**Kick-off: automatic plasma resist stripper for 200 mm wafers**

Chip makers who still run 200 mm lines are replacing worn resist strippers and want wafers handled without an operator. We plan 20 machines a year. Works cost should stay under €150,000 each, with almost nothing for dedicated tooling.

**Wafers**
- Two SEMI E1 cassettes: 25 slots at 6.35 mm, the first 25.4 mm above the seat; 226 mm wide, 203 mm high. Wafers are 0.725 mm thick.
- Seats 800 to 1,000 mm above the floor; loading openings at least 350 x 350 mm clear.
- 40 wafers an hour on a recipe with 90 s of plasma.
- Stripping at up to 180 °C, reached from cold in 15 minutes. Wafers return to the cassette below 60 °C.
- No ion damage to thin gate oxides.
- ISO class 4 air along the wafer's path.

**Process**
- 1 to 2 mbar with up to 4 standard litres a minute of oxygen and nitrogen; base pressure 0.1 mbar.

**Site**
- Floor bay 1.5 m wide, 3.0 m deep, 2.25 m high, over everything attached, doors shut.
- At most 1,100 kg, dry and without pumps.
- Supplies: 400 V three-phase with neutral, 16 A; air at 5 to 6 bar; water at 20 °C with 3 bar between supply and return; house vacuum; exhaust duct 150 mm.
- The customer's pumps stand apart and connect by KF40, gases by 1/4 inch face seal.

**People**
- Nothing powered may press on a hand with more than 75 N.
- Opening a service guard must stop the wafer handling, the plasma and the process gas.
- One person opens the process space for wiping, without tools and with at most 60 N.
- A water leak inside the machine must be caught and shut off.

We have machining, sheet metal, welding and clean assembly in house. Regular suppliers do castings, forgings, extrusions, mouldings, springs, gears, ceramics, glass, electronics, plating and painting.

---

**How many chambers, and where they go**

Forty wafers an hour is one every 90 s, and the plasma alone takes 90 s. One chamber has no time left to pump, heat, vent or change wafers. Two chambers give each wafer 180 s, so I take two, served by one robot.

The bay decides their places. Stacked, each module with its pump line below and gas line above takes about 1,096 mm. Two fill 2,192 of the 2,250 mm and leave no room to open a lid. On opposite sides of the robot, each side needs 296 mm for the swinging wafer, 27 mm for the shut slit door, 170 mm to the chamber's axis and 236 mm behind it for the matching unit with its jack. Twice that is 1,458 mm, and the 27 mm from frame to skin on each side makes 1,512 mm before anything hangs outside. So both chambers stand behind the robot, turned 25° to either side, 660 mm from its axis. The cassettes sit in front, an aligner to the right and a cooling plate to the left. Switchgear and drives go into a box on the rear, since on a side they would break the width.

The base is welded 60 x 60 x 4 steel tube. Two 15 mm decks carry the modules. In steel they would weigh about 175 kg more than in aluminium and take the machine from an assumed 950 to about 1,125 kg, over the limit. They are 6061 plate. Slotted aluminium profile stands on them, because its slots take hinges, bulkheads and rear box wherever they fall.

**Reaching between wafers 6.35 mm apart**

A linear slide for the reach would put rails beside the open wafer. I use two 200 mm links instead. Belts of 2:1 and 1:2 keep the fork on a straight line from one motor, and the wafer's centre travels from 196 to 673 mm. The 25 slots span 152 mm, so the lift has 180 mm, by ball screw and two profile rails below the deck.

Between two wafers there is 6.35 - 0.725 = 5.6 mm. The fork is 2.4 mm over its pads, which leaves 1.6 mm above and below. A wafer weighs 0.52 N and sits 246 mm beyond the clamp. On a section 52 x 2 mm, aluminium would sag F·L³/3EI = 1.1 mm and alumina 0.2 mm. The fork is ground alumina, with suction channels closed by a bonded cover. It also stands the hot wafer.

In the chamber three alumina pins rise 15 mm and hold the wafer 14 mm over the chuck, so the fork has 11.6 mm to drop clear. The cooling plate has the same pins, and hot wafers stop there before the cassette.

**Plasma that burns resist but leaves oxides alone**

Plasma struck between plates over the wafer would be simpler, but it drives ions into the oxide. I light it upstream, in a 100 mm quartz tube inside a copper coil fed with 1 kW at 13.56 MHz. A slotted copper shield stands between coil and tube. A deflector and a drilled shower plate then block most of the straight path and spread the radicals.

At 40 chambers a year a casting would need a pattern, and pores would leak. A welded box would distort at its seal faces. Each chamber is machined from 6061 billet to 340 x 340 x 190 mm and hard anodised, with water and gas ways gun-drilled in its walls. The lid is 30 mm plate. The outside air loads it with 0.101 MPa within a radius of about 152 mm. Even if the whole lid were only the 7 mm left under the tube's seat, the stress would be 1.24 x 0.101 x (152/7)² = 59 MPa, doubled by the central hole to 118 MPa. The alloy yields at about 276 MPa.

The chuck is two brazed aluminium discs with a 1 kW heater between them. They weigh about 2.3 kg, so 160 K takes 330 kJ, or about six minutes with losses. The stem is brazed on, so no seal runs hot. Its neck is 29 mm outside and 25 mm inside over 51 mm, and passes 167 W/mK x 170 mm² / 51 mm x 150 K = 83 W. The shoulder gives that to the chamber's floor, where the O-ring sits and which the water in the walls cools.

The slit door closes from outside, so the air helps it. The vane actuator's 7.6 N m on a 45 mm lever presses with 170 N, and under vacuum the air adds about 1.15 kN. The gate floats on its yoke and lands flat.

The pump line is 40 mm in bore; only the throttle's disc and the isolation valve's poppet stand in it. With 4 litres a minute at 1.3 mbar, laminar flow over 1.5 m loses about 0.24 mbar. A 25 mm bore would lose 1.6 mbar, more than the process pressure itself.

**What people touch**

The loading shutters are orange acrylic and drop 410 mm to open. Pulled down, the closing edge stands 10 mm above the lower lip, which leaves 386 x 390 mm. A 12 mm rodless cylinder gives 68 N at 6 bar. Less the shutter's 16 N, that is 52 N at the edge.

A chamber lid with its source weighs about 19 kg and asks 27.5 N m at the hinge, or 74 N at the lip. A gas spring leaves about 7 N for opening. Two star knobs clamp the lid. The gas passes through chamber wall and lid, so no gas fitting is undone.

Six door switches in series release air, gas and RF and, together with the shutter switches, the torque of robot and aligner.

**Making and buying**

At 20 machines a year everything must come from programs and jigs. The skins are 1.5 and 2 mm steel, cut by laser, folded, welded and coated. Decks and most robot and chamber parts are milled or turned, which asks for pocket corners a cutter can reach. Motors, gearboxes, bearings, valves, gauges, RF units, switchgear and the fan filter are bought.

The base is welded with its drip tray, and the gas panel goes in before the decks close over it. Robot and process modules are built aside and lowered in as units, the robot still without its fork. Pump lines, generators and services follow, then upper frame, shutters, front, rear box, and last the side panels and roof.

**Check against the brief**

- **Cost:** not costed. Billets, folded sheet, stock profile and bought drives serve it, as none needs dedicated tooling. Parts and hours must be priced against the €150,000 before release.
- **Bay:** met. 1,337 mm wide from main switch to teach pendant, 2,702 mm deep from signal light to box hinges, 2,003 mm high over the roof screws. The bay gives 1,500 x 3,000 x 2,250 mm.
- **Mass:** to be tested. The 950 kg is the figure of a comparable make; the first machine must be weighed.
- **Cassettes:** met. Two nests, seats at 890 mm (800 to 1,000 asked), openings 386 x 390 mm (350 x 350 asked).
- **40 wafers an hour:** to be tested. Beside the plasma a chamber has 90 s to change wafers, pump, heat and vent, and the robot has 90 s for all moves of one wafer. Both have to be timed.
- **180 °C in 15 minutes:** met by calculation, about six minutes.
- **Below 60 °C in the cassette:** to be tested. The one cooling plate has less than 90 s for each wafer, whose temperature must be measured as it leaves.
- **Ion damage:** to be tested. Twelve holes of the shower plate, on a 90 mm circle, still see the tube past the 70 mm deflector. They must be closed or the deflector widened, and thin oxides measured after stripping.
- **ISO class 4:** missed in part. The filter blows about 0.45 m/s, but its outlet ends some 85 mm short of the front edge of the cassettes' wafers and covers only part of the aligner and cooling plate, and not the last 300 mm or so before the slit doors. A larger filter unit must serve the places before the bulkhead through a perforated ceiling that reaches the side doors, since the posts leave it only 996 mm and the wafers on aligner and cooling plate span 1,040 mm. A second one must cover those behind the bulkhead and blow in less than the exhaust draws, or it drives ozone and leaking gas into the room. The room in the roof frame and the added mass and cost have to be worked out, and the particles along the path counted.
- **Process and base pressure:** to be tested. The slit seal starts with only 170 N over 554 mm, or 0.3 N/mm, until the air takes over.
- **Supplies:** electricity met, at 11.3 of 16 A on the heaviest phase. Air met, as the actuators are sized at 5 bar. KF40, face seals and the 150 mm duct have their connections. Water needs an estimated 2.1 of the 3 bar, and the house vacuum's hold on the wafer is open; both to be tested.
- **75 N:** met at the shutters' closing edge with 52 N, missed behind the lower panels. At 6 bar the slit doors press with about 200 N at mid-height and the chambers' lift pins with about 190 N, so the door relay dumps their air, as the stop circuit does. The cooling plate's pin lift can also be reached through an open shutter, so its valve sits on a reducer set to 2 bar, which leaves 63 N. On the way down a shutter's weight adds to the cylinder, which makes 84 N at its lower edge, behind the front panel. All seven lower panels need switches in the door relay's circuit, or this edge stays live behind the front one. So does the robot's lift, whose motor's rated 1.27 N m on the 5 mm screw can press with 2π x 1.27 / 0.005 = 1,600 N. The switches' seats, cables and terminals have to be worked out.
- **Guards:** missed in part. The door switches cut the torque of robot and aligner, RF, gas and the air of lift pins and slit doors. The key-locked lower panels have no switches, so the robot's drives stay live behind them, and plasma and process gas run on, until the panel switches are in.
- **Lid:** no tools needed; the force is to be tested. The worst point is starting it shut from fully open, about 53 N by calculation, and the spring's tolerance and the drag of hoses and cables could use up the rest.
- **Leaks:** to be tested. A sensor in the tray shuts the inlet valve. One screw plug of the cooling plate lies forward of the tray, and the rear deck's side edges lie outside it, so rubber strips 5 mm high run round the deck under the cooling plate and round the rear deck. The openings inside them reach 507 mm to either side and begin 715 mm behind the front; the tray reaches 515 mm and begins at 691 mm. Only one cable hole under the cooling plate lies forward of it and has a rubber ring of its own, and the plate's posts are bedded in sealant. Water poured on both decks must prove it.

The model that follows still lacks the panel switches, the larger filter units and the change to shower plate or deflector, and must not be released without them.

design.py (build123d, millimetres) builds the pieces and their assembly, and ends with product, the parts list, where each made piece names the folder of its shop programs. Its other words: bodies: what moves as one, the first standing still; joins: how the copies of a body hold; joints: a tree, each at 0 in the pose drawn; stops: copies that meet at the end of a range; loops: pins that close a linkage; couples: gears, screws, belts and cables; springs: their two ends; cables: drawn only; order: each copy with the way it comes from, and how far; show: about six seconds of the product at work; yearly: how many are made in a year; spec: the ratings, loads, sizes and flows of such a product; drives: what moves each axis; tools: tool points with their payload; harnesses: wires and cables with their ends, holds and runs, cut to length; tolerances: datums, sizes and fits that matter, by piece. Part 1 of 9:

FILE: design.py
"""Automatic two-chamber plasma resist stripper for 200 mm wafers."""

import math
from contextlib import contextmanager
from itertools import pairwise, product as combinations

from build123d import *


def both(size, about=0):
    return about - size, about + size


def grid(x, y, z):
    """A rectangular pattern: each coordinate is one value or several."""
    return [Vector(*p) for p in combinations(*(v if isinstance(v, (tuple, list, range)) else (v,) for v in (x, y, z)))]


def circle(d, count, z=0, start=0, centre=(0, 0)):
    """A pattern on a pitch circle."""
    return [Vector(*centre, z) + Vector(d / 2, 0).rotate(Axis.Z, start + 360 * k / count) for k in range(count)]


# Cabinet: x across the front, y rearward from the front face, z up from the floor
HALF, DEPTH, TOP = 605, 2290, 2000
SKIRT = 40  # clearance over the floor
WAIST, BROW = 724, 1322  # the two level seams
SKIN, PAN = 1.5, 24  # sheet thickness, depth of the panels' flanges
COVER_R = 12  # rolled corners of the inner covers
STAND = 27  # outer face to frame
FRAME_X, FRAME_FRONT, FRAME_REAR = HALF - STAND, 90, DEPTH - 2
DECK_Z, DECK_T = 730, 15

# Standard fasteners
PITCH = {3: 0.5, 4: 0.7, 5: 0.8, 6: 1, 8: 1.25, 10: 1.5, 16: 2}
CORE = {3: 2.5, 4: 3.3, 5: 4.2, 6: 5, 8: 6.8, 10: 8.5, 16: 14}
CLEAR = {3: 3.4, 4: 4.5, 5: 5.5, 6: 6.6, 8: 9}
COUNTERBORE = {3: 6.5, 4: 8, 5: 10, 6: 11, 8: 14}
CAP_HEAD = {3: (5.5, 2.5), 4: (7, 3), 5: (8.5, 4), 6: (10, 5), 8: (13, 6)}  # ISO 4762: head, key
BUTTON_HEAD = {3: (5.7, 1.65, 2), 4: (7.6, 2.2, 2.5), 5: (9.5, 2.75, 3), 6: (10.5, 3.3, 4)}  # ISO 7380: head, height, key
PUSH_IN, WATER_FITTING_L, FLOW_SWITCH_L = 12, 20, 70  # how far hose fittings stand out
SUNK_HEAD = 2.24  # ISO 10642, in diameters
GROOVE = {2: (2.7, 1.5), 3: (4, 2.3), 5: (6.5, 3.8)}  # O-ring cord: width and depth of its face groove

# Base frame of welded tube
TUBE, TUBE_WALL, TUBE_R = 60, 4, 8
RAIL_X = FRAME_X - TUBE / 2
LOW_Z, HIGH_Z = 160, DECK_Z - DECK_T - TUBE / 2  # axes of the two tiers
SILL_Z, BEARER_Z = LOW_Z + TUBE / 2, HIGH_Z - TUBE / 2
CROSS_L = 2 * RAIL_X - TUBE
END_Y = (FRAME_FRONT + TUBE / 2, FRAME_REAR - TUBE / 2)
FOOT_Y, BEARER_Y = (300, 1180, 2080), (900, 1575)
LEG_Y = (END_Y[0], 860, 1575, END_Y[1])
END_TAPS_X = (-420, 0, 420)  # for the port plate and the utility sheet
EARTH_X, EARTH_LUG_T = -300, 1
FOOT_X, CASTOR_X, FOOT_PAD_T = 450, 320, 12
FOOT_PAD_Z = LOW_Z - TUBE / 2 - FOOT_PAD_T
FLOOR_SEAM = 690  # a cross tube bears the floor sheet before it and the drip tray behind it
TRAY_W, TRAY_Y, FLOOR_SHEET_Y = 1030, (FLOOR_SEAM + 1, FRAME_REAR - 4), (END_Y[0], FLOOR_SEAM - 1)
FLOOR_SLOTS = grid(range(-360, 361, 240), [*range(170, 251, 20), *range(350, 651, 20)], 0)
LEAK_SENSOR_AT, LEAK_SENSOR_H = Vector(-290, 2160, SILL_Z + SKIN), 14
AIR_SLOT_ROWS = {220: (0, 50, 100), 290: (350, 400, 450), 350: (0, 50, 100, 160, 210), 490: (210, 260), 620: (210, 260), 765: (210, 270, 330, 390)}  # y: x to either side
DECK_Y = {"front": (FRAME_FRONT, BEARER_Y[0] - 0.5), "rear": (BEARER_Y[0] + 0.5, FRAME_REAR)}
DECK_SCREWS_Y = {"front": (200, 780), "rear": (960, 1480, 2200)}
DECK_EDGE, DECK_EDGES = 5, {"front": ((-540, -290), (464, 826)), "rear": ((-533, 533), (903, 2285))}  # rubber strips: section, limits of x and y

# Upper frame of slotted profile
POST, WIDE_POST = 40, 80
POST_X = FRAME_X - POST / 2
POST_Y, WIDE_POST_Y = (FRAME_FRONT + POST / 2, 1785, FRAME_REAR - POST / 2), (420, 875)
ROOF_T = 2
EAVES_Z = TOP - ROOF_T - POST  # underside of the roof rails
ROOF_BAR_Y = (230, 765, 1330, 2200)
SLOT = [(4.1, 0), (4.1, 2.5), (7.5, 2.5), (7.5, 5), (4, 9)]  # half of slot 8: half width, depth
BOLT_SINK = 12  # counterbore of a through bolt in a profile
BEAM_Z, BEAM_H, BEAM_W = 1550, 60, 30
BEAM_HALF = FRAME_X - WIDE_POST
GUSSET, GUSSET_T = 60, 6
BULKHEAD_Y, BULKHEAD_TOP = WIDE_POST_Y[1] + POST / 2, 1235
BULKHEAD_X = BEAM_HALF + POST / 2
BULKHEAD_SCREWS_Z, SCREEN_SCREWS_Z = (820, BULKHEAD_TOP - 25), (BULKHEAD_TOP + 25, 1900)
FILTER_Y, FILTER_SIZE, FILTER_MOUTH = sum(ROOF_BAR_Y[:2]) / 2, (875, 575, 300), 232
FILTER_SCREWS_X, FILTER_LEAD = both(400), Vector(100, FILTER_Y + FILTER_SIZE[1] / 2, 1930)
BAND_BOSS_Z = (900, 1800)
SUCTION_AT = Vector(430, BULKHEAD_Y, 1038)  # valve block of fork and aligner
SUCTION_SCREWS = grid(both(35), 0, 0)
SUCTION_PORTS, SHUTTER_PORTS, SUCTION_FEEDS = grid((-33, -11), -45, 0), grid((11, 33), -45, both(8)), grid(-50, -10, both(9))
SUCTION_FILTER_AT, FILTER_INLET, FILTER_OUTLET = Vector(440, BULKHEAD_Y, 975), Vector(35, -20, -11), Vector(-52, -16, 0)

# Front
FRONT_HALF, SEAM = 544, 3  # half width of the front panels, gap round them
BAND_X = (FRONT_HALF + SEAM, HALF - SKIN)
NOSE = 108  # depth of the rounded surround
CROWN_R, TOE_R, KICK_TOP = 100, 50, 120
PORT_T = 6  # port plate
PORT_Y = FRAME_FRONT - PORT_T
FASCIA_BOSSES = grid(both(520), SKIN, (1370, 1860))
WINDOW_BOSSES = grid(both(520), SKIN, (820, 1285))
LOAD_X, LOAD_Z, LOAD_W, LOAD_H = 243, 1055, 426, 440
BEVEL, REVEAL = 20, 30  # the openings narrow by BEVEL over the depth REVEAL
SCREEN_AT, SCREEN_SIZE, SCREEN_VIEW, SCREEN_CUT = (202, 1552), (400, 302), (312, 232), (380, 282)
SCREEN_CLAMPS_X, SCREEN_ROOM = both(120), 1.5
CONTROL_Z = 1454
TOWER_AT, TOWER_R, TOWER_H = (-380, 1600), 40, 205
TIER_Z, TIER_H = (44, 75, 106, 137), 22
TOWER_SCREWS = grid(0, (20, 185), 0)
STOP_AT, START_AT, OFF_AT, BUZZER_AT = (-380, CONTROL_Z), (-291, CONTROL_Z), (-229, CONTROL_Z), (-135, CONTROL_Z)
BUZZER_SCREWS = grid(both(30), -30, 0)
LOAD_BUTTON_X, LOAD_BUTTON_Z, LOAD_LAMP_Z = 513, 1019, 1090
STYLUS_AT, STYLUS_L = (426, 1625), 128

# Shutters behind the load openings
SHUTTER_W, SHUTTER_H, SHUTTER_Y, SHUTTER_DROP = 424, 450, (33, 38), 410
SHUTTER_LOW = LOAD_Z + LOAD_H / 2 - 10 - SHUTTER_H
GUIDE_W, GUIDE_Z, GUIDE_L = 18, 835, 880
GUIDE_X = SHUTTER_W / 2 + 2  # middle of a guide from the middle of its shutter
GUIDE_SCREWS_Z, GUIDE_PLAY = both(300), (1.5, 0.5)  # play at the pane's edge and at each face
RODLESS_X, RODLESS_Z, RODLESS_L = 484, 625, 530
RODLESS_SCREWS_Z, RODLESS_PORTS, RODLESS_HOSE_Z = both(RODLESS_L / 2 - 8), grid(both(7), PORT_Y - 22, -RODLESS_L / 2), 315
SLIDER_Z = RODLESS_Z + SHUTTER_DROP / 2
SHUTTER_SCREWS_X, PANE_SHOULDER = both(170), (5.5, 5.1)  # DIN 923 M4 x 5: diameter and length of the shoulder
SHUTTER_SWITCH_X, SHUTTER_SWITCH_Y, SHUTTER_SWITCH_GAP = 183, 62, 5
SHUTTER_EDGE = (400, 1.5, 8, 10)  # soft closing edge: length, wall, grip on the pane, height over it
FRONT_KEEPER_SCREWS = grid(128, PORT_Y - SKIN, both(8))

UPPER_SEAMS, LOWER_SEAMS = (110, 405, 860, 1330, 1800, DEPTH), (110, 860, 1575, DEPTH)
DOOR_GAP, LOWER_GAP = 6, 3
DOOR_Z = (WAIST + DOOR_GAP / 2, TOP)
LOWER_Z = (SKIRT, WAIST - DOOR_GAP / 2)
FIXED_WINDOW, DOOR_WINDOW = (175, (968, 1655), 55), (220, (924, 1705), 60)  # width, limits in z, corner radius
PANE_LAP, PANE_T, TAPE_T = 12, 3, 1
SIGN_Y, SIGN_W, SIGN_Z, SIGN_T = 618, 298, (1690, 1902), 1
PULL_IN, PULL_Z, PULL_SIZE, PULL_CUT = 56, 1311, (62, 121), (50, 108)
HINGE_Z, HINGE_H, HINGE_IN, HINGE_OUT, DOOR_SWING = (884, 1741), 80, 2.5, 3.8, 110
DOOR_PAN = 22  # depth of the doors' flanges
STIFFENER_IN, STIFFENER_L, STIFFENER_T = 65, 1180, 1  # its middle from the hinges' seam, length, thickness
STIFFENER_HAT = (40, 18, 12)  # width, depth, brim
HINGE_SCREW_X, HINGE_SCREWS_Z = 15, both(25)
CATCH_IN, CATCH_PITCH, CATCH_SCREW_IN, CATCH_H = 130, 40, 40, 20
CATCH_Y = (UPPER_SEAMS[2] - CATCH_IN, *both(CATCH_IN, UPPER_SEAMS[3]))
LATCH_IN, LATCH_Z, FRONT_LATCH_Z, LATCH_SIZE, LATCH_CUT, LATCH_THROW = 144, 640, 635, (116, 60), (106, 50), 16
FRONT_LATCH_X = 402
LATCH_LOCK_X = -43  # the panels guard the robot's drives, so they open only to a key
KEEPER_W, KEEPER_WING = 24, [(110, STAND), (96, 18.9), (60, 18.9)]  # corners from the latch's middle and the outer face
LUG_T, LUG_HOLE = 2, HALF - POST_X
HOOKS_X, HOOK_Z, HOOK_T, HOOK_TOOTH, ANGLE_SCREWS_X = both(240), 178, 3, (11, 17), both(100)
FIXED_PANEL_Y = {"front": sum(UPPER_SEAMS[:2]) / 2 - 1.5, "rear": sum(UPPER_SEAMS[4:]) / 2 + 1.5}
FIXED_LUGS_Y = {end: tuple(y + x for x in ANGLE_SCREWS_X) for end, y in FIXED_PANEL_Y.items()}
HANDLE_AT, HANDLE_PITCH = (1888, 1360), 140  # y, z
SOCKETS_AT, SOCKET_PITCH = ((1987, 922), (2146, 922)), 56
PENDANT_AT = Vector(HALF + 31, 2100, 1600)  # middle of its lower back edge
ROOF_SEAM = ROOF_BAR_Y[2]
EXHAUST_Y, EXHAUST_D, EXHAUST_WALL, EXHAUST_L = 2060, 160, 4, 70  # socket for the house's exhaust duct of 150 with lip seal
EXHAUST_SWITCH_IN = 18
EXHAUST_SWITCH_AT = Vector(0, EXHAUST_Y + EXHAUST_D / 2 - EXHAUST_SWITCH_IN, TOP - EXHAUST_L + 12)
ROOF_SCREWS_Y = {"front": (180, 1260), "rear": (1400, 2235)}

# Wafer robot: origin on its turning axis, heights from the floor, drawn 5 above its lowest
ROBOT_Y = 590
ROBOT_AT = Pos(0, ROBOT_Y, 0)
ROBOT_WELL, ROBOT_SCREWS = (296, 270), grid(both(160), both(115), 0)
ROBOT_FLANGE_Z = (DECK_Z, DECK_Z + 15)
ROBOT_FLOOR_Z, ROBOT_W, ROBOT_BACK = (300, 315), 270, 120
SPINE_Y, SPINE_W, SPINE_SCREWS_X, SPINE_TENON = (-125, -110), 200, both(75), 2
CABLE_POST_AT, ROBOT_PORT_X, ROBOT_PORT_Z = (40, 110), (20, 105), (470, 590)
ROBOT_COVER_SCREWS_Y = (-80, 15)
LIFT_RANGE, TURN_RANGE, REACH_RANGE = (-5, 175), both(175), (0, 80)
LIFT_RAIL_X, LIFT_RAIL_Z, LIFT_RAIL_L = both(45), 530, 340
LIFT_RAIL_HOLES = range(-150, 151, 60)
BLOCK_H, BLOCK_Z, BLOCK_TAPS = 28, (406, 475), grid(both(13), 28, both(13))  # profile rail 15
SADDLE_Y, SADDLE_TOP = (SPINE_Y[1] + BLOCK_H, SPINE_Y[1] + BLOCK_H + 12), 505
SHELF_Z, SHELF_SCREWS_X = (370, 385), (-60, 0, 60)
BALL_SCREW_AT, BALL_SCREW_Z, BALL_SCREW_LEAD = (-95, -35), ROBOT_FLOOR_Z[0] + 19, 5
NUT_SCREWS, SUPPORT_SCREWS = circle(38, 4, start=45), circle(44, 4, start=45)
LIFT_CENTRES, TURN_CENTRES = 105, 87
IDLER_D, IDLER_FOOT_D, IDLER_Z, BELT_BACK = 18, 12, (7, 19), 1.3  # the idlers press on the belts' backs
ARM_IDLER_AT, ARM_IDLER_TRAVEL, TURN_IDLER_AT, TURN_IDLER_TRAVEL = Vector(125, -19.1), 5, Vector(61, -30.3), 6  # from the large pulley
HUB_KEYWAY, SCREW_KEY, SCREW_KEY_Y, SCREW_KEY_Z = {3: 1.4, 5: 2.3}, 3, (3.2, 6.2), (-48, -38)  # DIN 6885
LIFT_MOTOR_AT = (BALL_SCREW_AT[0], BALL_SCREW_AT[1] + LIFT_CENTRES)
MOTOR_PLATE_SCREWS = grid(both(25), both(43), 0)
BUFFER_D, BUFFER_L, BUFFERS = 20, 48, ((0, -76, ROBOT_FLOOR_Z[1]), (0, -76, DECK_Z))
BELT_PITCH, BELT_W, SMALL_TEETH, LARGE_TEETH, TURN_TEETH = 3, 9, 40, 80, 84  # HTD 3M
LIFT_BELT_Z, TURN_BELT_Z, TURN_HUB_D = 276.5, 363, 76.6
TURN_IDLER_Z = TURN_BELT_Z + sum(IDLER_Z) / 2
RING_OUTER_HOLES, RING_H = circle(105, 8, start=22.5), 15  # crossed roller bearing 55 x 120 x 15
RING_Z = SHELF_Z[1] - 2
RING_UPPER_TAPS, RING_LOWER_TAPS = circle(65, 4, start=22.5), circle(65, 4, start=67.5)
COLUMN_D, COLUMN_BORE, CAP_D, SPIGOT_H, SPIGOT_PLAY, COLUMN_SCREW_WAYS = 100, 80, 86, 12, 0.1, circle(2, 4, start=45)
STOP_PIN_D, STOP_PIN_L, STOP_PIN_Z, STOP_PIN_R = 5, 24, RING_Z + RING_H + 7, (38, 58)  # the pins' inner ends, on the column and on the saddle
ARM_Z, ARM_H, ARM_PLATE, ARM_STEP = 803, 42, 5, 48  # underside of the upper arm, height of a link, its floor, rise from link to link
COLUMN_Z = (SHELF_Z[1] + RING_H + 12, ARM_Z - 12)
COLUMN_SCREWS_Z = (COLUMN_Z[0] + 7, COLUMN_Z[1] + 4.5)
LINK, ARM_ANGLE, LINK_BELT_Z = 200, -18, 18
FOREARM_IDLER_AT = Vector(LINK, 0) - ARM_IDLER_AT
SHOULDER_TURN = 45  # the shoulder's fixed parts face into the upper arm's swing
ARM_SEAT_D, ARM_HUB_D, ARM_BEARING_H = 36.98, 25.01, 7  # bearing 6805, N7 and k5
SHOULDER_BEARINGS_Z, LINK_BEARINGS_Z = (-2, 16), (26.5, 35)
SNAP_GROOVE_D, SNAP_Z = 39, (LINK_BEARINGS_Z[0] + ARM_BEARING_H, LINK_BEARINGS_Z[1])
ARM_HOSE_AT, ARM_HOSE_BORE = (28, 0), 6
TIE_HOLE_D, ARM_TIES_X, COLUMN_TIE_Z, COVER_TIE_AT, MAPPER_PORT_D = 4.5, (110, 90), 540, (95, 580), 11
KEYWAY, KEYWAY_TOP = (5, 8.8), 14  # DIN 6885, shaft 13
TOOTH_GAP_D, TOOTH_SINK = 1.95, 0.3
TURN_TEETH_Z, SHOULDER_TEETH_Z, WRIST_TEETH_Z = (TURN_BELT_Z - 5, TURN_BELT_Z + 7), both(5, LINK_BELT_Z), both(6)
MAST_X, MAST_W, MAST_FOOT_Z, MAST_SCREWS_Z, MAST_TOP, MAPPER_X = (-61, -49), 20, (752, 790), (759, 783), 865, -80
MAST_WELL_D, MAST_WELL_DEPTH = 128, 10
LARGE_END, SMALL_END, LINK_EDGE_R = 50, 32, 3  # radii of a link's ends and of its upper edge
HUB_SCREWS, HUB_END_SCREWS, SUN_SCREWS = circle(38, 4, start=45), circle(18, 3), circle(52, 3, start=60)
POST_FOOT_SCREWS, POST_SLOT, POST_SLOT_TOP = grid(0, both(9), 0), 5, 13
GEARBOX_HOLES, GEARBOX_L, GEARBOX_RATIO = circle(50, 4, start=45), 76, 20
HUB_CLAMP_AT = Vector(8, 3, 12.5 - GEARBOX_L)
SMALL_SERVO_HOLES, LARGE_SERVO_HOLES = circle(46, 2, start=45), circle(70, 4, start=45)
FORK_REACH, FORK_Z, FORK_T, FORK_COVER_T, FORK_PAD_H = 320, 8, 2, 0.6, 0.4
FORK_PADS = [(-38, FORK_REACH + 50), (38, FORK_REACH + 50), (0, FORK_REACH - 55)]
FORK_SCREWS, FORK_ROOT = grid(both(19), (0, 60), 0), (-14, 74)
FORK_TOP = ARM_Z + 2 * ARM_STEP + FORK_Z + FORK_T + FORK_PAD_H
WAFER_D, WAFER_T = 200, 0.725  # SEMI M1

# Stations round the robot: each has its origin on the wafer's axis and its -y toward the robot
STATION_R, CHAMBER_R = 420, 660
CASSETTE_ANGLE, ALIGNER_ANGLE, COOLER_ANGLE, CHAMBER_ANGLE = 145, -90, 90, 25
CASSETTE_AT = [ROBOT_AT * Rot(0, 0, a) * Pos(0, STATION_R) for a in both(CASSETTE_ANGLE)]
ALIGNER_AT, COOLER_AT = (ROBOT_AT * Rot(0, 0, a) * Pos(0, STATION_R) for a in (ALIGNER_ANGLE, COOLER_ANGLE))
CHAMBER_AT = [ROBOT_AT * Rot(0, 0, a) * Pos(0, CHAMBER_R) for a in both(CHAMBER_ANGLE)]
SEAT_Z, STAGE_T = 890, 12
STAGE_POSTS = grid(both(85), -50, 0) + grid(0, 100, 0)
CASSETTE_W, CASSETTE_Y, CASSETTE_H, CASSETTE_SLAT_H = 226, (-60, 105), 203, 3
FIRST_SLOT, SLOT_PITCH, SLOT_COUNT, SLOT_H = 25.4, 6.35, 25, 1.8  # SEMI E1, 200 mm
H_BAR_W, H_BAR_H, H_BAR_SPAN = 6.35, 12, 150  # the cassette's foot: two rails, and a cross bar under the wafers' axis
LOCATOR_SIZE, LOCATOR_Z, LOCATOR_GROOVE, LOCATOR_LEAD = (H_BAR_SPAN - 0.4, 50), (-4, 6), 6.5, 1.5
LOCATOR_SCREWS = [Vector(50, 14), Vector(-50, -14)]
SENSOR_L = 46
STATION_Z = 992  # underside of the aligner's and the cooler's plates
ALIGNER_POSTS, COOLER_POSTS = grid(120, both(40), 0) + grid(-45, 0, 0), grid(both(100), (-100, 85), 0)
ALIGNER_TOP, STEPPER_SCREWS, EDGE_SENSOR_SCREWS = 1030, grid(both(15.5), both(15.5), 0), grid(122, both(15), 0)  # NEMA 17
COOLER_HALF, COOLER_WATER_Y, COOLER_CROSS_X = 115, 50, -82

# Lift pins of the chucks and the cooler
CHUCK_TOP, PIN_STROKE = 1008, 15
PINS, PIN_LIFT_AT, CHUCK_PIN_HOLE = circle(150, 3, start=90), (0, -100), 5
DOWEL_D, DOWEL_IN, CHUCK_DOWEL_AT, GUIDE_DOWEL_AT = 5, 10, (26, 0), (0, 57)  # two dowels in the floor keep chuck and pin carrier in line
CARRIER_Z = (928, 936)
HANGER_L, HANGERS = 122, grid(both(38), 0, 0)
CYLINDER_L, CYLINDER_W, CYLINDER_NOSE, CYLINDER_TAPS = 52, 35.5, 6, [Vector(11, 11), Vector(-11, -11)]
CYLINDER_PORTS = grid(0, CYLINDER_W / 2, (7, CYLINDER_L - 7))

# Process module: origin on the chamber's axis, the slit toward -y, heights from the floor
CHAMBER_HALF, CHAMBER_Z, CHAMBER_FLOOR, CHAMBER_BORE = 170, (890, 1080), 915, 290
CHAMBER_POSTS, CHAMBER_EDGE_R, SLIT_R = grid(both(145), both(110), 0), 5, 8.5
LEDGE_Z, LEDGE_BORE = 985, 278
SLIT_Z, SLIT_SIZE, SLIT_SEAL = 1020, (230, 34), (240, 48)  # slit 200 low: 222 x 32 clear of the corners; and the centre line of its seal
PUMP_PORT, GAS_PORT = (0, 105), (130, 140)
SPOOL_SCREWS, PIN_FLANGE_SCREWS, PORT_SCREWS = circle(70, 4, start=45), circle(40, 3, start=90), circle(50, 3)
VIEWPORT = Plane((-CHAMBER_HALF, 0, 1040), x_dir=(0, 0, 1), z_dir=(-1, 0, 0)).location
GAUGE_PORT = Plane((0, CHAMBER_HALF, 1010), x_dir=(1, 0, 0), z_dir=(0, 1, 0)).location
VENT_PORTS, ATMOSPHERE_SWITCH_L = grid(both(70), CHAMBER_HALF, GAUGE_PORT.position.Z), 45  # atmosphere switch and relief valve
WATER_AT, WATER_Z = 152, 930
LID_SEAL, LID_TOP, PLENUM_D = 304, 1110, 240
SHOWER_SCREWS, COLLAR_SCREWS, CAP_SCREWS = circle(256, 3), circle(120, 3, start=90), circle(80, 2)
CHUCK_D, CHUCK_Z = 196, (980, 994, CHUCK_TOP)  # wafer chuck 200
HEATER_D, HEATER_R, HEATER_LEG_X, HEATER_BEND, HEATER_END_Z = 6.5, 55, 6, 10, CHAMBER_Z[0] - 25
HEATER_CAP = (32, (-5, 15), (HEATER_END_Z - 27, HEATER_END_Z + 11))
PIN_FLANGE_T, BELLOWS_D, LIP_T, LIP_RELIEF = 8, 26, 0.5, (20, 2)  # the weld lips' relief: diameter, width
WINDOW_D, WINDOW_T, WINDOW_PLAY = 38, 5, 0.1
STEM_SHOULDER_D, STEM_HEAD_D, STEM_SPIGOT_H = 64, 44, 4
STEM_D, STEM_BORE, STEM_NECK_D, STEM_NECK_Z = 32, 25, 29, (CHAMBER_FLOOR + 8, CHUCK_Z[0] - 6)
STEM_RELIEF_Z, STEM_SEAL_Z = (CHAMBER_Z[0] + 2, CHAMBER_Z[0] + 6), both(GROOVE[2][0] / 2, CHAMBER_FLOOR - 8)
FLOOR_BORES, STEM_LEAD = [((0, 0), STEM_D + 0.1), (PUMP_PORT, 40), (PIN_LIFT_AT, 14)], 1.5
THERMOCOUPLE_AT, CHAMBER_EARTH, PORT_FLANGE_T = (0, -9), Vector(0, 42, CHAMBER_Z[0]), 10
RF_GASKET_D, LID_SENSOR_AT, LID_SENSOR_NICHE = 324, (-156, 122), (34, 84, 28)  # niche: width, height, depth
HOIST_Y, HOIST_Z, LID_GRIP = (-130, 152), 1050, (120, 22, 8)
TUBE_D, TUBE_Z = 100, (LID_TOP - 7, LID_TOP + 213)
CAP_Z = (TUBE_Z[1] - 7, TUBE_Z[1] + 18)
COIL_R, COIL_PITCH, COIL_TURNS, COIL_Z = 64, 14, 4.5, 1180
COIL_TUBE, COIL_STUB, COIL_LEVEL = (6, 1), 14, 2
SOURCE_HALF, SOURCE_WALL_T, COLLAR_D = 100, 10, 132
SOURCE_FOOT_Z, SOURCE_TOP_Z = (LID_TOP, LID_TOP + SOURCE_WALL_T), (CAP_Z[1], CAP_Z[1] + SOURCE_WALL_T)
FARADAY_BORE, FARADAY_T, FARADAY_LIMITS, FARADAY_RING_T = TUBE_D + 6, 0.8, (SOURCE_FOOT_Z[1], CAP_Z[0] - 15), 3
FARADAY_SLOT, FARADAY_SLOTS, FARADAY_RIM = 5, range(15, 346, 15), 20
WALL_SCREWS = grid(both(60), SOURCE_HALF - SOURCE_WALL_T / 2, 0)
WALL_FOOT_SCREWS = grid([p.X for p in WALL_SCREWS], SOURCE_HALF, sum(SOURCE_FOOT_Z) / 2)
SHIELD_SCREWS_Z, MATCH_SCREWS = (1130, 1322), grid(both(90), SOURCE_HALF, (1165, 1290))
SOURCE_FAN_Z, SOURCE_FAN_W, SOURCE_FAN_H, SOURCE_FAN_SCREWS = 1215, 120, 38, [Vector(52.5, 52.5), Vector(-52.5, -52.5)]
FAN_GUARD_RINGS, FAN_GUARD_WIRE = range(44, 117, 12), 2
LID_PIVOT, LID_SWING = (190, 1095), 55  # y, z
LID_HINGE_X, LID_HINGE_SCREWS_Z = 130, (1040, 1064)
LID_EAR_X = (LID_HINGE_X - 35, LID_HINGE_X - 10.2)
LID_CLAMPS = grid(both(148), -148, 0)
STRUT_X, STRUT_FOOT, STRUT_HEAD = 184, (-32, 944), (90, 1095)  # y, z of its two eyes
DOOR_PIVOT = (-CHAMBER_HALF - 12, 975)  # y, z
DOOR_BLOCK_X, DOOR_BLOCK_SCREWS_Z, DOOR_LUG_X = 138, (946, 959), 110
DOOR_SHAFT_D, DOOR_SHAFT_LEAD, CROSS_PIN_D, CROSS_PIN_L, CROSS_PINS_X = 9.96, 0.4, 4, 18, (DOOR_LUG_X, 159)  # through the yoke and the rotor
GATE_SIZE, GATE_T, GATE_SHOULDER = (252, 62), 12, (5.5, 12.1)  # DIN 923 M4 x 12: diameter and length of the shoulder
GATE_SCREWS, GATE_PAD = grid(both(60), -CHAMBER_HALF - GATE_T, SLIT_Z), (6, 1.8)  # the pad on which the gate rocks: diameter, height
YOKE_H, YOKE_T, YOKE_LUG_W = 30, 10, 32
YOKE_Y = both(YOKE_T / 2, -CHAMBER_HALF - GATE_T - GATE_PAD[1] - YOKE_T / 2)
VANE_D, VANE_L = 63, 46
VANE_PLATE_SCREWS, VANE_SCREWS = grid(CHAMBER_HALF, -135, both(20, DOOR_PIVOT[1])), grid(CHAMBER_HALF, DOOR_PIVOT[0] - 5, both(26, DOOR_PIVOT[1]))
VANE_PORTS = grid((CHAMBER_HALF + 18, CHAMBER_HALF + 34), DOOR_PIVOT[0], DOOR_PIVOT[1] + 1 - VANE_D / 2)

# Pump line
KF_GAP, KF_STUB, KF40_TUBE, KF40_BORE = 3.9, 30, 44.5, 40
PIPE_D, PIPE_WALL, SPOOL_SOCKET = 45, 2, 2
SPOOL_END, THROTTLE_L, ANGLE_VALVE_A, ANGLE_VALVE_L = 600, 57, 65, 205
FORELINE_Z = SPOOL_END - THROTTLE_L - ANGLE_VALVE_A - 2 * KF_GAP
PUMP_AT = [(place * Pos(PUMP_PORT)).position for place in CHAMBER_AT]
FORELINE_Y = (PUMP_AT[0].Y + ANGLE_VALVE_A + KF_GAP, DEPTH + 40)
STAY_SCREWS_X, POPPET_LIFT = both(42), 14

# Gas panel: three lanes for each chamber, flowing toward -y
GAS_TUBE, GAS_WALL, GAS_BEND = 6, 0.8, 20
GAS_POST_L = 146.5
GAS_PLATE_Z = SILL_Z + SKIN + GAS_POST_L + 6  # its top
GAS_AXIS, GAS_PLATE_Y = 12.7, (1815, FRAME_REAR - 3)
GAS_LANES = {"oxygen": 60, "nitrogen": 130, "vent": 200}
GAS_INLET_Y, GAS_UNION_Z = DEPTH + 17, 600
GAS_PARTS = {"regulator": 94, "filter": 84, "controller": 124, "valve": 71}  # bead to bead
SWIVEL_PARTS, SWIVEL_DEPTH = ("filter", "valve"), 12.7  # these have female ends
GAS_Y = {part: GAS_INLET_Y - sum(list(GAS_PARTS.values())[:k]) - length / 2 for k, (part, length) in enumerate(GAS_PARTS.items())}
GAS_FEET = {"regulator": (5, 9.9, 9.9), "controller": (4, 9, 34.5)}  # thread, x and y of two diagonal holes
HEADER_X, HEADER_L, HEADER_W, GLAND_L = GAS_LANES["nitrogen"], 190, 25.4, 24
HEADER_Y = GAS_Y["valve"] - GAS_PARTS["valve"] / 2 - GLAND_L - HEADER_W / 2
HEADER_SCREWS = grid(both(35), -7, 0)
GAS_PLATE_POSTS = grid(both(230), (FOOT_Y[2], END_Y[1]), 0)

# Water, air and the units on the rear deck
MANIFOLDS_AT, MANIFOLD_OUTLETS, MANIFOLD_SCREWS = grid(-410, FRAME_REAR, (260, 340)), (-60, 0, 60), grid(both(36), 0, 0)
MANIFOLD_L, MANIFOLD_W, MANIFOLD_H = 180, 40, 25
COOLER_ORIFICE = 1.5
WATER_VALVE_L, WATER_VALVE_PLUG = 48, Vector(0, 14, 45)
AIR_UNIT_AT = Vector(420, FRAME_REAR, 340)
AIR_UNIT_SCREWS, AIR_OUTLETS, VACUUM_INLET = grid(both(22), 0, 0), grid((0, 19), -55, 0), Vector(485, DEPTH, 340)
DECK_UNITS = {"RF generator": [(-300, 1940), (300, 1940)], "Computer": [(0, 1930)], "Valve terminal": [(0, 1640)]}
UNIT_SIZE = {"RF generator": (216, 460, 178), "Computer": (240, 260, 90), "Valve terminal": (200, 80, 60)}
TERMINAL_PORTS_X, TERMINAL_PORTS_Z, TERMINAL_FEED = range(-78, 79, 12), (12, 24), Vector(-70, 40, 25)
GENERATOR_PORTS, MATCH_PORTS = grid(both(60), -244, 45), grid(both(45), SOURCE_HALF + 134, 1190)
GENERATOR_JACK, MATCH_JACK_Z, JACK_L = Vector(0, -230, 130), 1270, 16
GENERATOR_SOCKETS, COMPUTER_SOCKETS = grid(both(50), 222, 120), grid(range(-60, 61, 40), 127, 35)
CABLE_TRAY_X, CABLE_TRAY_Y, CABLE_TRAY_Z, LANES_X, LANE_Z = (15, 220), (780, 2278), 565, (55, 120, 185), 590  # lanes of signals, robot and power
LEAD_HOLE_D, DOOR_LEAD_X, ALIGNER_LEAD, COOLER_LEAD = 24, 495, (150, 0), (-40, -50)
FRONT_LEAD_Y, FRONT_RISER_X = 190, 485
DECK_SLOTS_Y, RISER_SLOTS = (1480, 1750, 2170), grid(both(245), 1500, 0)

# Rear box
BOX_Y, BOX_Z, BOX_T = (DEPTH + 50, 2655), (540, TOP), 2
BOX_BOLTS_Z = (820, 1350, 1880)
SLEEVES, SLEEVE_D, SLEEVE_WALL, SPACER_WALL = grid(LANES_X, BOX_Y[0], LANE_Z), 60, 2, 3
BOX_HINGE_X, BOX_HINGE_Z = HALF - 6, both(520)
BOX_MIDDLE = sum(BOX_Z) / 2
MULLION_SCREWS_X, MULLION_SCREW_Y = both(10), STAND + 28
LOCK_IN, VENT_Z, VENT_CUT = 45, 520, 177
STILE_T, STILE_TIES = 6, grid(both(11), STAND, -640)
EARTH_TAB_AT, EARTH_TAB, EARTH_TAB_HOLES = Vector(65, SKIN, -310), (4, 24, 90), grid(0, 15, both(33))
GEAR_PLATE, GEAR_PLATE_Z, GEAR_STANDOFF = (1040, 1260), 1250, 20
GEAR_PLATE_AT = Plane((0, BOX_Y[0] + BOX_T + GEAR_STANDOFF + 2.5, GEAR_PLATE_Z), x_dir=(-1, 0, 0), z_dir=(0, 1, 0)).location
GEAR_BOSSES = grid(both(495), both(605), 0)
DIN_ROWS, DIN_L, DIN_SCREWS_X = (450, 200, -500), 900, (-440, 440)
DUCT_ROWS, DUCT_RISERS_X, DUCT_SCREWS_X, DUCT_SLOTS = (570, 325, -390), both(482), both(300), range(-400, 401, 25)
DUCT_W, DUCT_H = 60, 80
DUCTS = [Pos(0, y) for y in DUCT_ROWS] + [Pos(x, (DUCT_ROWS[0] + DUCT_ROWS[2]) / 2) * Rot(0, 0, 90) for x in DUCT_RISERS_X]
DRIVES_AT, RELAYS_AT = grid((-400, -335, -270), -150, 0), grid((-130, -50), -150, 0)
BOOK_SIZE = {"Lift servo drive": (40, 168, 170), "Servo drive": (40, 168, 135), "Heater relay": (50, 80, 90), "Robot controller": (110, 205, 160)}
DRIVE_SCREWS, RELAY_SCREWS = grid(0, both(90), 0), grid(0, both(48), 0)
BOARD_PLUGS = {"J1": (-58, 40), "J2": (-56, -40), "J3": (56, -40)}
BOARD_NETS = {"J1": ["+24V", "0V", "DOORS_SHUT"]} | {plug: [f"{hand}_{net}" for net in ("VACUUM", "LID", "WATER", "GAS_OK", "RF_OK")] for plug, hand in (("J2", "R"), ("J3", "L"))}
BOARD_AT, BOARD_SIZE, BOARD_STANDOFFS = Vector(330, -150), (160, 100), grid(both(74), both(44), 0)
CONTROLLER_AT, CONTROLLER_SCREWS = Vector(110, -150), grid(0, both(110), 0)
MAIN_SWITCH_AT, MAINS_GLAND_AT = Vector(-HALF, 2520, 1500), Vector(-530, 2500, BOX_Z[0])
# Rail devices: sold as, width, height, depth, grams, colour, row, places along it
DIN_DEVICES = {
    "Rail end clamp": ("screw-on end clamp for top-hat rail", 10, 50, 35, 10, "grey", 0, (*both(50, 60), *both(48, 300))),
    "Main breaker": ("circuit breaker 3-pole C16 400 V", 54, 85, 70, 360, "white", 0, (-390,)),
    "Branch breaker": ("circuit breaker 1-pole C10 230 V", 18, 85, 70, 120, "white", 0, range(-340, -279, 20)),
    "Heater breaker": ("residual current circuit breaker RCBO 1-pole and neutral, B10 30 mA 230 V", 36, 85, 70, 210, "white", 0, (-250, -212)),
    "Contactor": ("contactor 3-pole 25 A, coil 24 V DC", 45, 85, 100, 530, "grey", 0, (-120, -60)),
    "Mains filter": ("mains filter 3-phase 16 A for rail", 90, 90, 80, 1100, "grey", 0, (60,)),
    "Power supply": ("rail power supply 24 V 20 A 480 W", 86, 125, 128, 1500, "grey", 0, (300,)),
    "PLC": ("snap-on logic controller with fieldbus master, 14 in, 10 out, 24 V 12 W", 130, 100, 75, 520, "dark grey", 1, (-350,)),
    "PLC digital module": ("snap-on digital module, 32 in, 16 out, 24 V 3 W", 70, 100, 75, 310, "dark grey", 1, (-248, -176)),
    "PLC analogue module": ("snap-on analogue module, 6 in, 4 out, 24 V 2 W", 45, 100, 75, 190, "dark grey", 1, (-116, -69, -22)),
    "Safety relay": ("snap-on two-channel safety relay, 3 NO, 24 V 2 W", 22.5, 100, 115, 200, "yellow", 1, (35, 60, 85)),
    "Temperature limiter": ("safety temperature limiter, latching thermal cut-out for two heaters, type K inputs, 24 V", 45, 90, 110, 250, "grey", 1, (170,)),
    "Stepper drive": ("stepper drive for rail, closed loop, 24 V 3 A", 35, 110, 90, 220, "black", 1, (270,)),
    "Power terminal group": ("rail terminals 2.5 mm2 24 A with bridges and end clamps, group of 30", 160, 50, 42, 260, "grey", 2, (-290,)),
    "Signal terminal group": ("four-tier sensor terminals 1.5 mm2 with bridges, end clamps and ten electronic fuses 3 A, group of 72", 300, 50, 50, 900, "grey", 2, (-40,)),
    "Earth terminal group": ("rail earth terminals 6 mm2, group of 10", 62, 50, 42, 190, "green", 2, (-402,)),
}


# ---------------------------------------------------------------- Features

RIGHT, BACK, UP = Vector(1, 0, 0), Vector(0, 1, 0), Vector(0, 0, 1)
LEFT, FRONT, DOWN = -RIGHT, -BACK, -UP
CUT = Mode.SUBTRACT
HERE, OVER = Location(), Rot(180, 0, 0)


def span(size):
    """Two limits in rising order; a single number is a centred width."""
    return tuple(sorted(size)) if isinstance(size, (tuple, list)) else both(size / 2)


def moved(place, points):
    return [(place * Pos(p)).position for p in points]


def level(points, z):
    return [Vector(Vector(p).X, Vector(p).Y, z) for p in points]


def listed(items):
    return items if isinstance(items, list) else [items]


def pad(x, y, z, r=0, along="z", mode=Mode.ADD):
    """A rectangle with corners of radius r, extruded along an axis between the limits."""
    x, y, z = span(x), span(y), span(z)
    plane, u, v, w = {"x": (Plane.YZ, y, z, x), "y": (Plane.ZX, z, x, y), "z": (Plane.XY, x, y, z)}[along]
    with BuildSketch(plane.offset(w[0]), mode=Mode.PRIVATE) as outline:
        with Locations((sum(u) / 2, sum(v) / 2)):
            if r:
                RectangleRounded(u[1] - u[0], v[1] - v[0], r)
            else:
                Rectangle(u[1] - u[0], v[1] - v[0])
    extrude(outline.sketch, amount=w[1] - w[0], mode=mode)


def pocket(x, y, z, r=0, along="z"):
    pad(x, y, z, r, along, CUT)


def pattern(plane, places, width, height, limits, r=0, mode=CUT):
    """Like rectangles at several places of a plane, extruded between the limits."""
    low, high = span(limits)
    with BuildSketch(plane.offset(low), mode=Mode.PRIVATE) as outlines:
        with Locations(*places):
            if r:
                RectangleRounded(width, height, r)
            else:
                Rectangle(width, height)
    extrude(outlines.sketch, amount=high - low, mode=mode)


def prism(plane, corners, limits, r=0, mode=Mode.ADD):
    """A polygon with corners of radius r, extruded between the limits."""
    low, high = span(limits)
    with BuildSketch(plane.offset(low), mode=Mode.PRIVATE) as outline:
        Polygon(*corners, align=None)
        if r:
            fillet(outline.vertices(), r)
    extrude(outline.sketch, amount=high - low, dir=plane.z_dir, mode=mode)


def boss(points, way, d, length, mode=Mode.ADD):
    """A cylinder from each point along a direction."""
    add([Solid.make_cylinder(d / 2, length, Plane(p, z_dir=way)) for p in listed(points)], mode=mode)


def drill(points, way, d, depth):
    boss(points, way, d, depth, CUT)


def counterbore(points, way, thread, depth, sunk):
    drill(points, way, CLEAR[thread], depth)
    drill(points, way, COUNTERBORE[thread], sunk)


def tap(points, way, thread, depth):
    """A blind thread, with its core hole two pitches deeper."""
    drill(points, way, thread, depth)
    drill(points, way, CORE[thread], depth + 2 * PITCH[thread])


def lead_in(points, way, d, size=0.5):
    """A 45 degree chamfer at the mouth of a bore."""
    add([Solid.make_cone(d / 2 + size, d / 2, size, Plane(p, z_dir=way)) for p in listed(points)], mode=CUT)


def fluid_port(points, way):
    """M10 x 1, for a fitting or a plug."""
    drill(points, way, 10, 9)
    drill(points, way, 9, 11)


def push_in(points, way, hose, length=PUSH_IN):
    """The hose fittings that a bought unit comes with, standing on a face."""
    boss(points, way, hose + 5, length)
    drill([Vector(p) + way * length for p in listed(points)], -way, hose, length)


def disc(d, z, bore=0, centre=(0, 0), mode=Mode.ADD):
    """A disc or ring about z between two heights."""
    low, high = span(z)
    with BuildSketch(Plane((*centre, low)), mode=Mode.PRIVATE) as outline:
        Circle(d / 2)
        if bore:
            Circle(bore / 2, mode=CUT)
    extrude(outline.sketch, amount=high - low, mode=mode)


def hexagon(flats, z, mode=Mode.ADD):
    low, high = span(z)
    with BuildSketch(Plane.XY.offset(low), mode=Mode.PRIVATE) as outline:
        RegularPolygon(flats / 2, 6, major_radius=False)
    extrude(outline.sketch, amount=high - low, mode=mode)


def turned(*profile, place=HERE, mode=Mode.ADD):
    """A closed profile of (radius, height), revolved about the z axis of a place."""
    with BuildSketch(Plane(place * Plane.XZ.location), mode=Mode.PRIVATE) as section:
        Polygon(*profile, align=None)
    revolve(section.sketch, Axis.Z.located(place), mode=mode)


def seal_groove(place, bore, cord):
    """The groove of an O-ring, sunk into the face whose normal is the place's z."""
    width, depth = GROOVE[cord]
    turned((bore / 2, 0), (bore / 2, -depth), (bore / 2 + width, -depth), (bore / 2 + width, 0), place=place, mode=CUT)


def folded(plane, line, t, limits, radii=None):
    """Bent sheet: the line is one of its faces and the metal lies to its left. Inside radii are t unless given."""
    line = [Vector(p) for p in line]
    ways = [(b - a).normalized() for a, b in zip(line, line[1:])]
    normals = [Vector(-w.Y, w.X) for w in ways]
    other = [p + (a + b) * (t / (1 + a.dot(b))) for p, a, b in zip(line, normals[:1] + normals, normals + normals[-1:])]
    low, high = span(limits)
    with BuildSketch(plane.offset(low), mode=Mode.PRIVATE) as section:
        Polygon(*line, *other[::-1], align=None)
        for k, r in enumerate(radii or [t] * (len(line) - 2), 1):
            outer, inner = (line[k], other[k]) if ways[k - 1].cross(ways[k]).Z > 0 else (other[k], line[k])
            for corner, radius in ((inner, r), (outer, r + t)):
                fillet(section.vertices().sort_by_distance(corner)[0], radius)
    extrude(section.sketch, amount=high - low, dir=plane.z_dir)


def pan(x, z, depth=PAN, t=SKIN):
    """A panel with its face on y = 0 and four flanges toward +y, relieved at the corners."""
    (x0, x1), (z0, z1), relief = span(x), span(z), 2 * t + 0.5
    folded(Plane.XY, [(x0, depth), (x0, 0), (x1, 0), (x1, depth)], t, (z0 + relief, z1 - relief))
    folded(Plane.YZ, [(depth, z1), (0, z1), (0, z0), (depth, z0)], t, (x0 + relief, x1 - relief))


def tubing(path, d, wall=0):
    """A round tube or rod swept along a path."""
    with BuildSketch(Plane(path @ 0, z_dir=path % 0), mode=Mode.PRIVATE) as section:
        Circle(d / 2)
        if wall:
            Circle(d / 2 - wall, mode=CUT)
    sweep(section.sketch, path)


def bent_tube(corners, radius, d, wall=0):
    with BuildLine(mode=Mode.PRIVATE) as path:
        FilletPolyline(*corners, radius=radius)
    tubing(path.wire(), d, wall)


def facing(point, way, x=None):
    """A place whose z axis points the given way."""
    return Plane(point, x_dir=x, z_dir=way).location


# ---------------------------------------------------------------- Parts list

PIECES = {}
STEEL, SHEET, ALU, ALU_SHEET, PROFILE = "mild steel S235", "steel DC01", "aluminium 6061-T6", "aluminium 5052-H32", "aluminium 6063-T6"
SS304, SS316, POM, ALUMINA = "stainless steel 304", "stainless steel 316L", "acetal (POM)", "ceramic Al2O3"
WHITE, ANODISED, BRIGHT, BLACK = "#ecebec paint", "anodised aluminium", "stainless", "black plastic"
CONDUCTIVE = "aluminium"  # passivated only, where RF current crosses a seam


def entered(name, entry):
    def note(maker):
        PIECES[name] = entry
        return maker
    return note


def made(name, material, finish, **words):
    return entered(name, {"folder": name.lower().replace(" ", "_"), "material": material, "finish": finish, **words})


def bought(name, sold_as, material, finish, grams, **words):
    return entered(name, {"bought": sold_as, "material": material, "finish": finish, "grams": grams, **words})


def tapped(points, way, d, depth, pitch=None, male=False):
    return [{"male": male, "d": d, "pitch": pitch or PITCH[d], "from": list(Vector(p)), "to": list(Vector(p) + way * depth)} for p in listed(points)]


def threaded(points, way, d, length, pitch=None):
    return tapped(points, way, d, length, pitch, True)


# ---------------------------------------------------------------- Standard parts


def make_cap_screw(d, length):
    head, key = CAP_HEAD[d]
    with BuildPart() as screw:
        turned((0, -length), (0.4 * d, -length), (d / 2, 0.1 * d - length), (d / 2, 0), (head / 2, 0), (head / 2, 0.9 * d), (head / 2 - 0.1 * d, d), (0, d))
        hexagon(key, (0.45 * d, d), CUT)
    return screw.part


def make_button_screw(d, length):
    head, height, key = BUTTON_HEAD[d]
    with BuildPart() as screw:
        with BuildSketch(Plane.XZ):
            with BuildLine():
                Polyline((0.4 * d, height), (0, height), (0, -length), (d / 2, -length), (d / 2, 0), (head / 2, 0), (head / 2, 0.15 * height))
                RadiusArc((0.4 * d, height), (head / 2, 0.15 * height), 0.6 * head)
            make_face()
        revolve(axis=Axis.Z)
        hexagon(key, (0.35 * height, height), CUT)
    return screw.part


def make_countersunk_screw(d, length):
    head = SUNK_HEAD * d
    with BuildPart() as screw:
        turned((0, -length), (0.4 * d, -length), (d / 2, 0.1 * d - length), (d / 2, (d - head) / 2), (head / 2, 0), (0, 0))
        hexagon(BUTTON_HEAD[d][2], (-0.45 * d, 0), CUT)
    return screw.part


def make_vented_screw(d, length):
    """For blind holes under vacuum."""
    with BuildPart() as screw:
        add(make_cap_screw(d, length))
        drill((0, 0, d), DOWN, d / 4, length + d)
    return screw.part


def make_set_screw(d, length):
    with BuildPart() as screw:
        turned((0, -length), (0.3 * d, -length), (d / 2, 0.2 * d - length), (d / 2, 0), (0, 0))
        hexagon(d / 2, (-d / 2, 0), CUT)
    return screw.part


def slotted_shoulder_screw(d, length):
    """DIN 923 M4, its shoulder standing on z = 0."""
    with BuildPart() as screw:
        turned((0, -6), (2, -6), (2, 0), (d / 2, 0), (d / 2, length), (4.25, length), (4.25, length + 2.4), (0, length + 2.4))
        pocket(9, 1.2, (length + 1.2, length + 2.4))
    return screw.part


def dowel(d, length, bore=0):
    with BuildPart() as pin:
        disc(d, (0, length), bore)
        chamfer(pin.edges().filter_by(GeomType.CIRCLE).group_by(SortBy.RADIUS)[-1], 0.5)
    return pin.part


SENSOR_THREAD = threaded((0, 0, -0.5), DOWN, 12, 35, 1)


def barrel_sensor(nut):
    """M12 x 1, looking along z, with its lock nut that far behind the origin."""
    with BuildPart() as sensor:
        turned((0, -0.5), (6, -0.5), (6, -36), (4, -36), (4, -SENSOR_L), (0, -SENSOR_L))
        hexagon(17, (-nut - 4, -nut))
    return sensor.part


def make_o_ring(bore, cord):
    with BuildPart() as ring:
        Torus((bore + cord) / 2, cord / 2)
    return ring.part


def relief(thread):
    """Diameter and width of the groove in which a stud's thread runs out."""
    return thread - 1.4 * PITCH[thread], 2


def stud_post(d, length, thread, stud):
    """A round post, tapped at its foot, with a threaded stud on top and a cross hole for a tommy bar."""
    neck, width = relief(thread)
    with BuildPart() as post:
        disc(d, (0, length))
        disc(neck, (length, length + width))
        disc(thread, (length + width, length + stud))
        chamfer(post.edges().group_by(Axis.Z)[-1], 0.8)
        tap((0, 0, 0), UP, thread, 2.5 * thread)
        drill((-d / 2, 0, length / 2), RIGHT, CLEAR[4], d)
    return post.part


# ---------------------------------------------------------------- Base frame


def frame_tube(limits, along):
    outer = [limits if axis == along else TUBE for axis in "xyz"]
    inner = [limits if axis == along else TUBE - 2 * TUBE_WALL for axis in "xyz"]
    pad(*outer, TUBE_R, along)
    pocket(*inner, TUBE_R - TUBE_WALL, along)


@made("Sill tube", STEEL, WHITE)
def make_sill_tube():
    with BuildPart() as tube:
        frame_tube((FRAME_FRONT, FRAME_REAR), "y")
    return tube.part


@made("Deck tube", STEEL, WHITE)
def make_deck_tube():
    with BuildPart() as tube:
        frame_tube((FRAME_FRONT, FRAME_REAR), "y")
        drill(grid(0, DECK_SCREWS_Y["front"] + DECK_SCREWS_Y["rear"], TUBE / 2), DOWN, 8, TUBE_WALL)
    return tube.part


@made("End tube", STEEL, WHITE)
def make_end_tube():
    with BuildPart() as tube:
        frame_tube(CROSS_L, "x")
        drill(grid(END_TAPS_X, -TUBE / 2, 0), BACK, 6, TUBE_WALL)
        drill((EARTH_X, TUBE / 2, 0), FRONT, 5, TUBE_WALL)
    return tube.part


@made("Cross tube", STEEL, WHITE)
def make_cross_tube():
    with BuildPart() as tube:
        frame_tube(CROSS_L, "x")
        drill(grid(both(FOOT_X) + both(CASTOR_X), 0, -TUBE / 2), UP, 20, TUBE_WALL)  # room for the studs of feet and castors
    return tube.part


@made("Upright tube", STEEL, WHITE)
def make_upright_tube():
    with BuildPart() as tube:
        frame_tube((SILL_Z, HIGH_Z - TUBE / 2), "z")
        drill((0, TUBE / 2, SILL_Z + 40), FRONT, 6, TUBE_WALL)  # vent
    return tube.part


@made("Foot plate", STEEL, WHITE, threads=tapped(grid((CASTOR_X, FOOT_X), 0, 0), DOWN, 16, FOOT_PAD_T))
def make_foot_plate():
    with BuildPart() as plate:
        pad((CASTOR_X - 50, FOOT_X + 40), 110, (-FOOT_PAD_T, 0), 8)
        drill(grid((CASTOR_X, FOOT_X), 0, 0), DOWN, 16, FOOT_PAD_T)
    return plate.part


@bought("Levelling foot", "levelling foot M16 x 125 with lock nut, base 80, 1000 kg", SS304, BRIGHT, 540, threads=threaded((0, 0, FOOT_PAD_Z), UP, 16, 150 - FOOT_PAD_Z))
def make_levelling_foot():
    with BuildPart() as foot:
        turned((0, 0), (40, 0), (40, 8), (14, 22), (8, 22), (8, 150), (0, 150))
        hexagon(19, (24, 34))
        hexagon(24, (FOOT_PAD_Z - 8, FOOT_PAD_Z))  # lock nut
    return foot.part

@bought("Castor", "low machine swivel castor 75 x 46, nylon wheel, stem M16 x 25, 400 kg", "steel and PA6", "zinc steel", 960, threads=threaded((0, 0, 0), UP, 16, 25))
def make_castor():
    with BuildPart() as castor:  # fork and wheel as one
        boss((-23, 30, -68), RIGHT, 75, 46)
        fillet(castor.edges().filter_by(GeomType.CIRCLE), 4)
        disc(16, (0, 25))
        hexagon(46, (-5, 0))
        disc(70, (-24, -5))
        for side in (-1, 1):
            prism(Plane.YZ, [(-22, -22), (22, -22), (42, -78), (18, -78)], (side * 24, side * 28))
        boss((-28, 30, -68), RIGHT, 12, 56)
    return castor.part


@made("Drip tray", SS304, WHITE)
def make_drip_tray():
    (left, right), rim = both(TRAY_W / 2), SILL_Z + PAN
    with BuildPart() as tray:
        folded(Plane.XZ, [(left, rim), (left, SILL_Z), (right, SILL_Z), (right, rim)], SKIN, [-y for y in TRAY_Y])
    return tray.part


@made("Drip tray end", SS304, WHITE)
def make_drip_tray_end():
    """Welded watertight."""
    with BuildPart() as end:
        pad(TRAY_W, (0, SKIN), (SILL_Z, SILL_Z + PAN))
        fillet(end.edges().filter_by(Axis.Y).group_by(Axis.Z)[0], 2 * SKIN)
    return end.part


@bought("Leak sensor", "optical water leak sensor with adhesive base, PNP 0.3 A, on while dry, 24 V", "PBT-GF30", BLACK, 14)
def make_leak_sensor():
    with BuildPart() as sensor:
        turned((0, 0), (15, 0), (15, 3), (12, 3), (12, LEAK_SENSOR_H - 2), (10, LEAK_SENSOR_H), (0, LEAK_SENSOR_H))
    return sensor.part


@made("Floor sheet", SHEET, WHITE)
def make_floor_sheet():
    """The clean air leaves the handler's side through it."""
    with BuildPart() as sheet:
        pad(TRAY_W, FLOOR_SHEET_Y, (0, SKIN), 5)
        pattern(Plane.XY, FLOOR_SLOTS, 200, 8, (0, SKIN), 3)
    return sheet.part


def post_bolts(limits):
    """Under the core bores of the posts that stand between two limits of y."""
    places = grid(both(POST_X), POST_Y + WIDE_POST_Y, DECK_Z - DECK_T) + grid(both(POST_X - POST), WIDE_POST_Y, DECK_Z - DECK_T)
    return [p for p in places if limits[0] < p.Y < limits[1]]
